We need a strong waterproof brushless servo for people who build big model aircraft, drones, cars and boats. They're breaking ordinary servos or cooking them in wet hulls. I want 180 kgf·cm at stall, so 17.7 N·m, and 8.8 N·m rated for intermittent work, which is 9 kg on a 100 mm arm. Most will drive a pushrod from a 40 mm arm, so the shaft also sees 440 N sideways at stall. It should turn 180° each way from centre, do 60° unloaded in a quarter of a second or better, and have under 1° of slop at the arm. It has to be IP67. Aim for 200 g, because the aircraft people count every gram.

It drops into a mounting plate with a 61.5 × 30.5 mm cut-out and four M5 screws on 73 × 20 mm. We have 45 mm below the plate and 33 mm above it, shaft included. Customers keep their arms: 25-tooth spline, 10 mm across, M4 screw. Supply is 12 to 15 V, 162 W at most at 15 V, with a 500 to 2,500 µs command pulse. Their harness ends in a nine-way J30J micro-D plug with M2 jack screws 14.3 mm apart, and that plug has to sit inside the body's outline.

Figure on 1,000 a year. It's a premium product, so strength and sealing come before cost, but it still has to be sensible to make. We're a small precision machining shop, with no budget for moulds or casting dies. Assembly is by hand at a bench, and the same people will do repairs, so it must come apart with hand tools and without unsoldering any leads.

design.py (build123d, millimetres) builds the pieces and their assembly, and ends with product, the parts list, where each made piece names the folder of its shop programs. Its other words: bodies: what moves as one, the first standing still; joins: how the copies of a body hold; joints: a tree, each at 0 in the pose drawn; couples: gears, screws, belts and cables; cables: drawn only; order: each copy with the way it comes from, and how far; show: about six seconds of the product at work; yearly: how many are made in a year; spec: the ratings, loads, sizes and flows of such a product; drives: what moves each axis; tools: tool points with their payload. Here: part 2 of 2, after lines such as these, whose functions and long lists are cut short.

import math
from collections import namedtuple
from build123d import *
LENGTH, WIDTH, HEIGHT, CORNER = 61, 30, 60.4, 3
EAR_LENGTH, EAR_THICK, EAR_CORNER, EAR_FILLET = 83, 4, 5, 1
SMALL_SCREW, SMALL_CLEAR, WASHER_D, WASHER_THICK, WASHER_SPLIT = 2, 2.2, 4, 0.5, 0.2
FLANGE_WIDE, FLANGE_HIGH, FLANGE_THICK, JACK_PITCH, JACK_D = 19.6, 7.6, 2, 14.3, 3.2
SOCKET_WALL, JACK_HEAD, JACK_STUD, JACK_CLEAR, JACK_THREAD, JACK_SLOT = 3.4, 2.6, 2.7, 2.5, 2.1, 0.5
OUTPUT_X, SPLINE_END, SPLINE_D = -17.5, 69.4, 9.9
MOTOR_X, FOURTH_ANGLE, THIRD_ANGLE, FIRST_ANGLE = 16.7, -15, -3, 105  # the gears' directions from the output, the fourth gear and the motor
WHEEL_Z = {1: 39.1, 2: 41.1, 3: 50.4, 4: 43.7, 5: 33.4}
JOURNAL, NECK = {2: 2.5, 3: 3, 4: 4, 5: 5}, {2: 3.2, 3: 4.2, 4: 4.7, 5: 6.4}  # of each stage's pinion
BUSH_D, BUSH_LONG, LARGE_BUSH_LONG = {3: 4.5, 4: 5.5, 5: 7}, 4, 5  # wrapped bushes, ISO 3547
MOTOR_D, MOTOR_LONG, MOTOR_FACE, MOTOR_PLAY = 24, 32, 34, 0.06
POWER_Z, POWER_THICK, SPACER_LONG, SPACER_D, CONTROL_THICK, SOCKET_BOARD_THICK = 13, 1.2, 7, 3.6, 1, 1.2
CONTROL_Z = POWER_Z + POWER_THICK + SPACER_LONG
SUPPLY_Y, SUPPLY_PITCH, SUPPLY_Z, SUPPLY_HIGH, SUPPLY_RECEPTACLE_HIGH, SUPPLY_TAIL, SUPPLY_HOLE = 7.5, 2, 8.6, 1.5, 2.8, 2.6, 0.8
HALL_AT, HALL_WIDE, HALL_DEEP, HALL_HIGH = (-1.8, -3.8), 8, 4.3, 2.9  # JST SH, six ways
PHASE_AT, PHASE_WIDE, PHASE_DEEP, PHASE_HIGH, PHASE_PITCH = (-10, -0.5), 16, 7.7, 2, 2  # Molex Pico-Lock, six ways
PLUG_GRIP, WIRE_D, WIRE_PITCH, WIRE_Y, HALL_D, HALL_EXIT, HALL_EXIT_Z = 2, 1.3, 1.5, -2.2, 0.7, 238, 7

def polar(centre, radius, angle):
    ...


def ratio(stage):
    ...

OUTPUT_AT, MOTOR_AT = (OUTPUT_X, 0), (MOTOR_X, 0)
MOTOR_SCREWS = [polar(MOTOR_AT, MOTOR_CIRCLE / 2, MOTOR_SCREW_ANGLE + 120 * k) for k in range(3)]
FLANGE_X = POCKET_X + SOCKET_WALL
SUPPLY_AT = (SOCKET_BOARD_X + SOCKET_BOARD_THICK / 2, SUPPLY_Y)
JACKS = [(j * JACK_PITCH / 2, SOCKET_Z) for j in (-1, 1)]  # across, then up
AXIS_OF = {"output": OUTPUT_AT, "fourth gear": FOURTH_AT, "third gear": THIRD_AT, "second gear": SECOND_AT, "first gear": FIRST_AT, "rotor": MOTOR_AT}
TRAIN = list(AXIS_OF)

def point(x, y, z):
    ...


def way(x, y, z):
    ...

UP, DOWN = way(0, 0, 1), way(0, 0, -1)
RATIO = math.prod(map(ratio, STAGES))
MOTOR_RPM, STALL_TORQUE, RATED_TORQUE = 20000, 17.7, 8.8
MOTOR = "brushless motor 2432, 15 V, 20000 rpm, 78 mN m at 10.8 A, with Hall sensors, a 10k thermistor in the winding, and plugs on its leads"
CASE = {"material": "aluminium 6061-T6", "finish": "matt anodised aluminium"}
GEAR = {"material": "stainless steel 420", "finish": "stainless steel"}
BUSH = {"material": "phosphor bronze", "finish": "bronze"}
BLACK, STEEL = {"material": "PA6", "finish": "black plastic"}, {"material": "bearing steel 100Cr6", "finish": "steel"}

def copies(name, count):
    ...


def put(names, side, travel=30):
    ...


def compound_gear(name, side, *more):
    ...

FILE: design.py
def rings(name, copy=1):
    return [f"{name} outer ring-{copy}", f"{name} inner ring-{copy}"]


def bearing(name, bought, inner_grams, outer_grams):
    return {f"{name} {ring} ring": {"bought": bought, **STEEL, "grams": grams} for ring, grams in (("inner", inner_grams), ("outer", outer_grams))}


def lined_bush(stage, length, grams):
    return {"bought": f"PTFE-lined wrapped bronze bush {JOURNAL[stage]} x {BUSH_D[stage]} x {length}, ISO 3547, 140 MPa moving, 250 MPa still", **BUSH, "grams": grams}


def station(at, z, heading, climb=0):
    """A point of a lead, with its heading in plan and its climb in degrees."""
    return ["case", point(*at, z), way(*polar((0, 0), math.cos(math.radians(climb)), heading), math.sin(math.radians(climb)))]


def phase_leads():
    """Two leads a phase run from the can, under the power board, to their plug."""
    z, leads = POWER_Z - PHASE_HIGH / 2, []
    for k in range(6):
        y, pin_y = WIRE_Y + (k - 2.5) * WIRE_PITCH, PHASE_AT[1] + (k - 2.5) * PHASE_PITCH
        way_points = [(MOTOR_X - math.sqrt((MOTOR_D / 2) ** 2 - y ** 2), y), (SUPPLY_AT[0] - SUPPLY_PITCH, y), (PHASE_AT[0] + PLUG_GRIP, pin_y)]
        leads.append({"d": WIRE_D, "finish": ("green", "blue", "yellow")[k // 2] + " plastic", "through": [station(at, z, 180) for at in way_points]})
    return leads


def hall_lead():
    """Climbs beside the can, and runs over the power board to its plug."""
    top, riser = CONTROL_Z - HALL_HIGH / 2, polar(MOTOR_AT, MOTOR_D / 2 + 2, HALL_EXIT - 4)
    return {"d": HALL_D, "finish": "grey plastic",
            "through": [station(polar(MOTOR_AT, MOTOR_D / 2, HALL_EXIT), HALL_EXIT_Z, HALL_EXIT - 20, 45), station(riser, POWER_Z - 2, 135, 90), station(riser, top - 4, 135, 90),
                        station(polar(riser, 4, 135), top, 135), station((HALL_AT[0] + PLUG_GRIP, HALL_AT[1]), top, 180)]}


product = {
    "name": "180 kgf.cm waterproof brushless servo",
    "yearly": 1000,
    "pieces": {
        "Top case": {"folder": "top_case", **CASE},
        "Middle case": {"folder": "middle_case", **CASE},
        "Bottom cover": {"folder": "bottom_cover", **CASE},
        "Output shaft": {"folder": "output_shaft", **GEAR},
        "Motor pinion": {"folder": "motor_pinion", **GEAR},
        **{f"{gear} {part}": {"folder": f"{gear.lower()}_{part}", **GEAR} for gear in ("First", "Second", "Third", "Fourth") for part in ("pinion", "wheel")},
        "Magnet cup": {"folder": "magnet_cup", "material": "aluminium 6061-T6", "finish": "aluminium"},
        "Board spacer": {"folder": "board_spacer", "material": "aluminium 6061-T6", "finish": "aluminium"},
        **{f"{name} board": {"folder": f"{name.lower()}_board", "material": "FR4", "finish": "green plastic"} for name in ("Power", "Control", "Socket")},
        "Thermal pad": {"folder": "thermal_pad", "material": "silicone", "finish": "#7fa6c9 plastic"},
        "Label": {"folder": "label", "material": "PET", "finish": "white plastic"},
        "Motor stator": {"bought": MOTOR, "material": "steel", "finish": "zinc steel", "grams": 42,
                         "threads": [{"male": False, "d": SMALL_SCREW, "pitch": 0.4, "from": [x - MOTOR_X, y, 0], "to": [x - MOTOR_X, y, -4]} for x, y in MOTOR_SCREWS]},
        "Motor rotor": {"bought": MOTOR, "material": "steel", "finish": "steel", "grams": 13},
        **bearing("Bearing", "full-complement ball bearing 6800-2RS MAX, 10 x 19 x 5, C0 1.39 kN", 2.1, 3.9),
        **bearing("Large bearing", "full-complement ball bearing 6801-2RS MAX, 12 x 21 x 5, C0 1.65 kN", 2.5, 4.5),
        **bearing("Small bearing", "miniature ball bearing MR82X, 2.5 x 8 x 2.5, C0 180 N", 0.15, 0.37),
        "Small bush": lined_bush(3, BUSH_LONG, 0.27),
        "Middle bush": lined_bush(4, BUSH_LONG, 0.35),
        "Short bush": lined_bush(5, BUSH_LONG, 0.6),
        "Large bush": lined_bush(5, LARGE_BUSH_LONG, 0.75),
        "Top screw": {"bought": "ISO4762 M2.5x20", "finish": "stainless steel"},
        "Bottom screw": {"bought": "ISO4762 M2x12", "finish": "stainless steel"},
        "Spring washer": {"bought": "split spring washer 2.1 x 4 x 0.5", "material": "stainless spring steel 301", "finish": "stainless steel", "grams": 0.04},
        "Board screw": {"bought": "ISO4762 M2x12", "finish": "stainless steel"},
        "Motor screw": {"bought": "ISO4762 M2x4"},
        "Dowel": {"bought": "ISO2338 2x8", "finish": "stainless steel"},  # A1, m6, pushed into reamed holes and shut in by the top case
        # The O-rings are drawn round; fitted, they are squeezed 17%
        "Upper seal": {"bought": "O-ring 47 x 1.1, green FKM", "material": "rubber FKM", "finish": "#12874d plastic", "grams": 0.3},
        "Lower seal": {"bought": "O-ring 48 x 1.1, green FKM", "material": "rubber FKM", "finish": "#12874d plastic", "grams": 0.3},
        "Shaft seal": {"bought": "rotary lip seal 9 x 13 x 3, NBR on a steel ring", "material": "rubber NBR", "finish": "black rubber", "grams": 0.5},
        "Warning sign": {"bought": "self-adhesive hot-surface sign, ISO 7010 W017, 16 mm", "material": "PET", "finish": "yellow plastic", "grams": 0.02},
        "Encoder magnet": {"bought": "NdFeB disc magnet 6 x 2.5, N35H, magnetised across its diameter", "material": "steel", "finish": "zinc steel", "grams": 0.53},
        "Socket": {"bought": "J30J-9 sealed micro-D socket with straight solder pins, 3 A a contact", "material": "PPS-GF40", "finish": "#26282b plastic", "grams": 1.5,
                   "threads": [{"male": False, "d": SMALL_SCREW, "pitch": 0.4, "from": [FLANGE_X, y, z], "to": [FLANGE_X + FLANGE_THICK, y, z]} for y, z in JACKS]},
        "Jack post": {"bought": "slotted flush jack post M2 for J30J", "material": "stainless steel 303", "finish": "stainless steel", "grams": 0.15,
                      "threads": [{"male": True, "d": SMALL_SCREW, "pitch": 0.4, "from": [0, 0, 0], "to": [0, 0, -JACK_STUD]}]},
        "Supply header": {"bought": "pin header 2 x 5, 2.0 pitch, edge mount, one pin left out, 3 A a pin", **BLACK, "grams": 0.2},
        "Supply receptacle": {"bought": "low pin receptacle 2 x 5, 2.0 pitch, one way blanked, 3 A a pin", **BLACK, "grams": 0.25},
        "Stack header": {"bought": "pin header 2 x 5, 1.27 pitch, surface mount", **BLACK, "grams": 0.15},
        "Stack receptacle": {"bought": "pin receptacle 2 x 5, 1.27 pitch, surface mount", **BLACK, "grams": 0.2},
        "Motor socket": {"bought": "Molex Pico-Lock 205338-0006 connector, 5.5 A a contact", **BLACK, "grams": 0.35},
        "Motor plug": {"bought": "Molex Pico-Lock 205341-0206 plug", **BLACK, "grams": 0.2},
        "Hall socket": {"bought": "JST SM06B-SRSS-TB connector", "material": "PA6", "finish": "#e9e2cf plastic", "grams": 0.1},
        "Hall plug": {"bought": "JST SHR-06V-S-B plug", "material": "PBT-GF30", "finish": "white plastic", "grams": 0.05},
    },
    "bodies": {
        "case": ["Middle case-1"],
        "output": ["Output shaft-1", "Bearing inner ring-1", "Large bearing inner ring-1", "Magnet cup-1", "Encoder magnet-1"],
        **{f"{gear.lower()} gear": [f"{gear} pinion-1", f"{gear} wheel-1"] for gear in ("Fourth", "Third", "Second")},
        "first gear": ["First pinion-1", "First wheel-1", *copies("Small bearing inner ring", 2)],
        "rotor": ["Motor rotor-1", "Motor pinion-1"],
    },
    # Thread locker on every screw, grease on teeth, bushes and shaft seal, and heat paste in the motor's cradle are not drawn
    "joins": [
        # The pinion's shortened teeth drive the wheel; their tips are pressed in, wet with retaining compound
        *[[f"{gear} wheel-1", f"{gear} pinion-1", "press"] for gear in ("First", "Second", "Third", "Fourth")],
        ["Motor pinion-1", "Motor rotor-1", "glue"],  # the flat drives it, and retaining compound keeps it on
        *[[part, "Middle case-1", "press"] for part in ("Large bush-1", "Middle bush-1", "Small bush-1")],
        *[[part, "Top case-1", "press"] for part in ("Short bush-1", "Middle bush-2", "Small bush-2", "Shaft seal-1")],
        # Only the inner rings are pressed; the outer rings slip into the cases, between their shoulders
        *[[ring, "Output shaft-1", "press"] for ring in ("Bearing inner ring-1", "Large bearing inner ring-1")],
        *[[ring, "First pinion-1", "press"] for ring in copies("Small bearing inner ring", 2)],
        ["Magnet cup-1", "Output shaft-1", "glue"], ["Encoder magnet-1", "Magnet cup-1", "glue"],
        *[[f"{part}-1", "Power board-1", "solder"] for part in ("Stack header", "Supply receptacle", "Motor socket")],
        *[[f"{part}-1", "Control board-1", "solder"] for part in ("Stack receptacle", "Hall socket")],
        *[[f"{part}-1", "Socket board-1", "solder"] for part in ("Socket", "Supply header")],
        *[[f"{lead} plug-1", f"{lead} socket-1", "press"] for lead in ("Hall", "Motor")],  # they pull out by hand; the motor plug's latch is left off
        ["Socket-1", "Bottom cover-1", "glue"],  # shell and flange are bedded in sealant; the jack posts take the plug's push
        ["Thermal pad-1", "Bottom cover-1", "glue"], ["Label-1", "Top case-1", "glue"], ["Label-1", "Middle case-1", "glue"],  # self-adhesive
        ["Warning sign-1", "Top case-1", "glue"],  # self-adhesive
    ],
    # There is no stop: the controller sets the ends of the range, and counts the encoder's wrap to tell them apart.
    # It stores its angle and count as VIN fails, and leaves the motor off if it wakes at an end but stopped elsewhere.
    "joints": [{"name": body, "type": "hinge", "on": "case", "moves": body, "at": point(*AXIS_OF[body], WHEEL_Z[4]), "axis": UP,
                **({"range": [-180, 180]} if body == "output" else {})} for body in TRAIN],
    "couples": [
        {"follows": "fourth gear", "drive": "output", "ratio": -ratio(5), "between": ["Fourth pinion-1", "Output shaft-1"]},
        {"follows": "third gear", "drive": "fourth gear", "ratio": -ratio(4), "between": ["Third pinion-1", "Fourth wheel-1"]},
        {"follows": "second gear", "drive": "third gear", "ratio": -ratio(3), "between": ["Second pinion-1", "Third wheel-1"]},
        {"follows": "first gear", "drive": "second gear", "ratio": -ratio(2), "between": ["First pinion-1", "Second wheel-1"]},
        {"follows": "rotor", "drive": "first gear", "ratio": -ratio(1), "between": ["Motor pinion-1", "First wheel-1"]},
    ],
    # 78 mN m x 367 gives the stall torque down to an efficiency of 0.62; the current limit is trimmed on each servo, so that it gives no more.
    "drives": [{"joint": "output", "by": ["Motor stator-1", "Motor rotor-1"], "rated": RATED_TORQUE, "peak": STALL_TORQUE, "speed": round(MOTOR_RPM * 6 / RATIO), "brake": False}],
    "tools": [{"on": "Output shaft-1", "at": point(*OUTPUT_AT, SPLINE_END), "payload_kg": 9}],
    # Rails: VIN, 12 to 15 V and 10.8 A at most, from the host's fused supply through the socket, its board and the supply header (four contacts each
    #   for plus and ground) to the power board; +3V3, 30 mA, from the control board's regulator, fed by the stack header through a diode, with 47 uF behind it.
    # Motor: three half bridges on the power board, current limited both ways by a shunt, through two 20 AWG leads a phase and their keyed plug.
    #   When VIN passes 17 V the controller shorts the winding, so that a driving load heats the motor and not the rail; a suppressor holds the rest under 20 V.
    # Hall sensors and thermistor: +3V3 and four controller inputs, through the flat six-core lead and its keyed plug.
    # Encoder: on the control board, 1 mm under the magnet. Command pulse: the socket's ninth contact, the supply header and the stack header.
    # There is no brake, fan or stop button: the host stops the servo by cutting VIN.
    "cables": [*phase_leads(), hall_lead()],
    "order": [
        {"put": ["Middle case-1"]},
        put(["Large bush-1", "Middle bush-1", "Small bush-1", *copies("Dowel", 2)], UP),  # a shouldered drift presses each of the six bushes to its height, and its bore is then burnished to size
        {"group": "motor", "steps": [{"put": ["Motor stator-1", "Motor rotor-1"]}, put("Motor pinion-1", UP, 10)]},
        put("@motor", DOWN, 45),
        put(copies("Motor screw", 3), UP),
        compound_gear("First", DOWN, put(rings("Small bearing"), DOWN, 10), put(rings("Small bearing", 2), UP, 10)),
        compound_gear("Second", DOWN),
        {"group": "fast stages", "steps": [{"put": ["@first gear"]}, put("@second gear", way(-1, 0, 0), 15)]},
        put("@fast stages", UP),
        compound_gear("Fourth", UP),
        {"group": "output shaft", "steps": [{"put": ["Output shaft-1"]}, put(rings("Large bearing"), DOWN, 10), put(rings("Bearing"), UP, 20),
                                            put("Magnet cup-1", DOWN, 10), put("Encoder magnet-1", DOWN, 10)]},
        {"group": "last stage", "steps": [{"put": ["@output shaft"]}, put("@fourth gear", way(*polar((0, 0), 1, FOURTH_ANGLE), 0), 15)]},
        put("@last stage", UP, 45),
        compound_gear("Third", UP), put("@third gear", UP),
        put("Upper seal-1", UP, 40),
        {"group": "gear cover", "steps": [{"put": ["Top case-1"]}, put(["Short bush-1", "Middle bush-2", "Small bush-2", "Shaft seal-1"], DOWN)]},
        put("@gear cover", UP, 40),  # cold and by hand; a thin sleeve on the spline guards the seal's lip, and the dowels lead the journals in
        put(copies("Top screw", 4), UP, 35),
        {"group": "control", "steps": [{"put": ["Control board-1"]}, put(["Stack receptacle-1", "Hall socket-1"], DOWN, 10)]},
        put("@control", DOWN),
        {"put": ["Hall plug-1"], "path": [way(3.5, 0, 0), way(0, 0, -30)]},
        put(copies("Board spacer", 2), DOWN),
        {"group": "power", "steps": [{"put": ["Power board-1"]}, put("Stack header-1", UP, 10), put(["Supply receptacle-1", "Motor socket-1"], DOWN, 10)]},
        put("@power", DOWN),  # the phase leads hang down through its notch
        put(copies("Board screw", 2), DOWN),
        {"put": ["Motor plug-1"], "path": [way(4, 0, 0), way(0, 0, -20)]},
        put("Lower seal-1", DOWN),
        {"group": "inlet", "steps": [{"put": ["Socket board-1"]}, put("Supply header-1", UP, 10), put("Socket-1", way(-1, 0, 0), 10)]},
        {"group": "bottom", "steps": [{"put": ["Bottom cover-1"]}, {"put": ["@inlet"], "path": [way(4, 0, 0), way(0, 0, 20)]},
                                      put(copies("Jack post", 2), way(-1, 0, 0)), put("Thermal pad-1", UP, 10)]},
        put("@bottom", DOWN),  # no lead hangs on it: its header enters the power board's receptacle
        put(copies("Spring washer", 4), DOWN, 10),
        put(copies("Bottom screw", 4), DOWN),
        put("Warning sign-1", UP, 10),
        put("Label-1", way(0, -1, 0), 10),
    ],
    "show": [{"move": {"output": 60}, "seconds": 0.6}, {"move": {"output": -60}, "seconds": 0.9}, {"move": {"output": 180}, "seconds": 1.4},
             {"move": {"output": -180}, "seconds": 2}, {"move": {"output": 0}, "seconds": 1.1}],
    "spec": {
        "size": [SPLINE_END, EAR_LENGTH, WIDTH], "grams": 200, "volts": 15, "watts": 162, "ip": 67,
        "loads": [{"joint": "output", "newton_metres": STALL_TORQUE}, {"on": "Output shaft-1", "newtons": 440, "way": way(0, 1, 0), "at": point(*OUTPUT_AT, SPLINE_END - 4)}],
        "mates": [["Output shaft-1", "M4"]],
    },
}
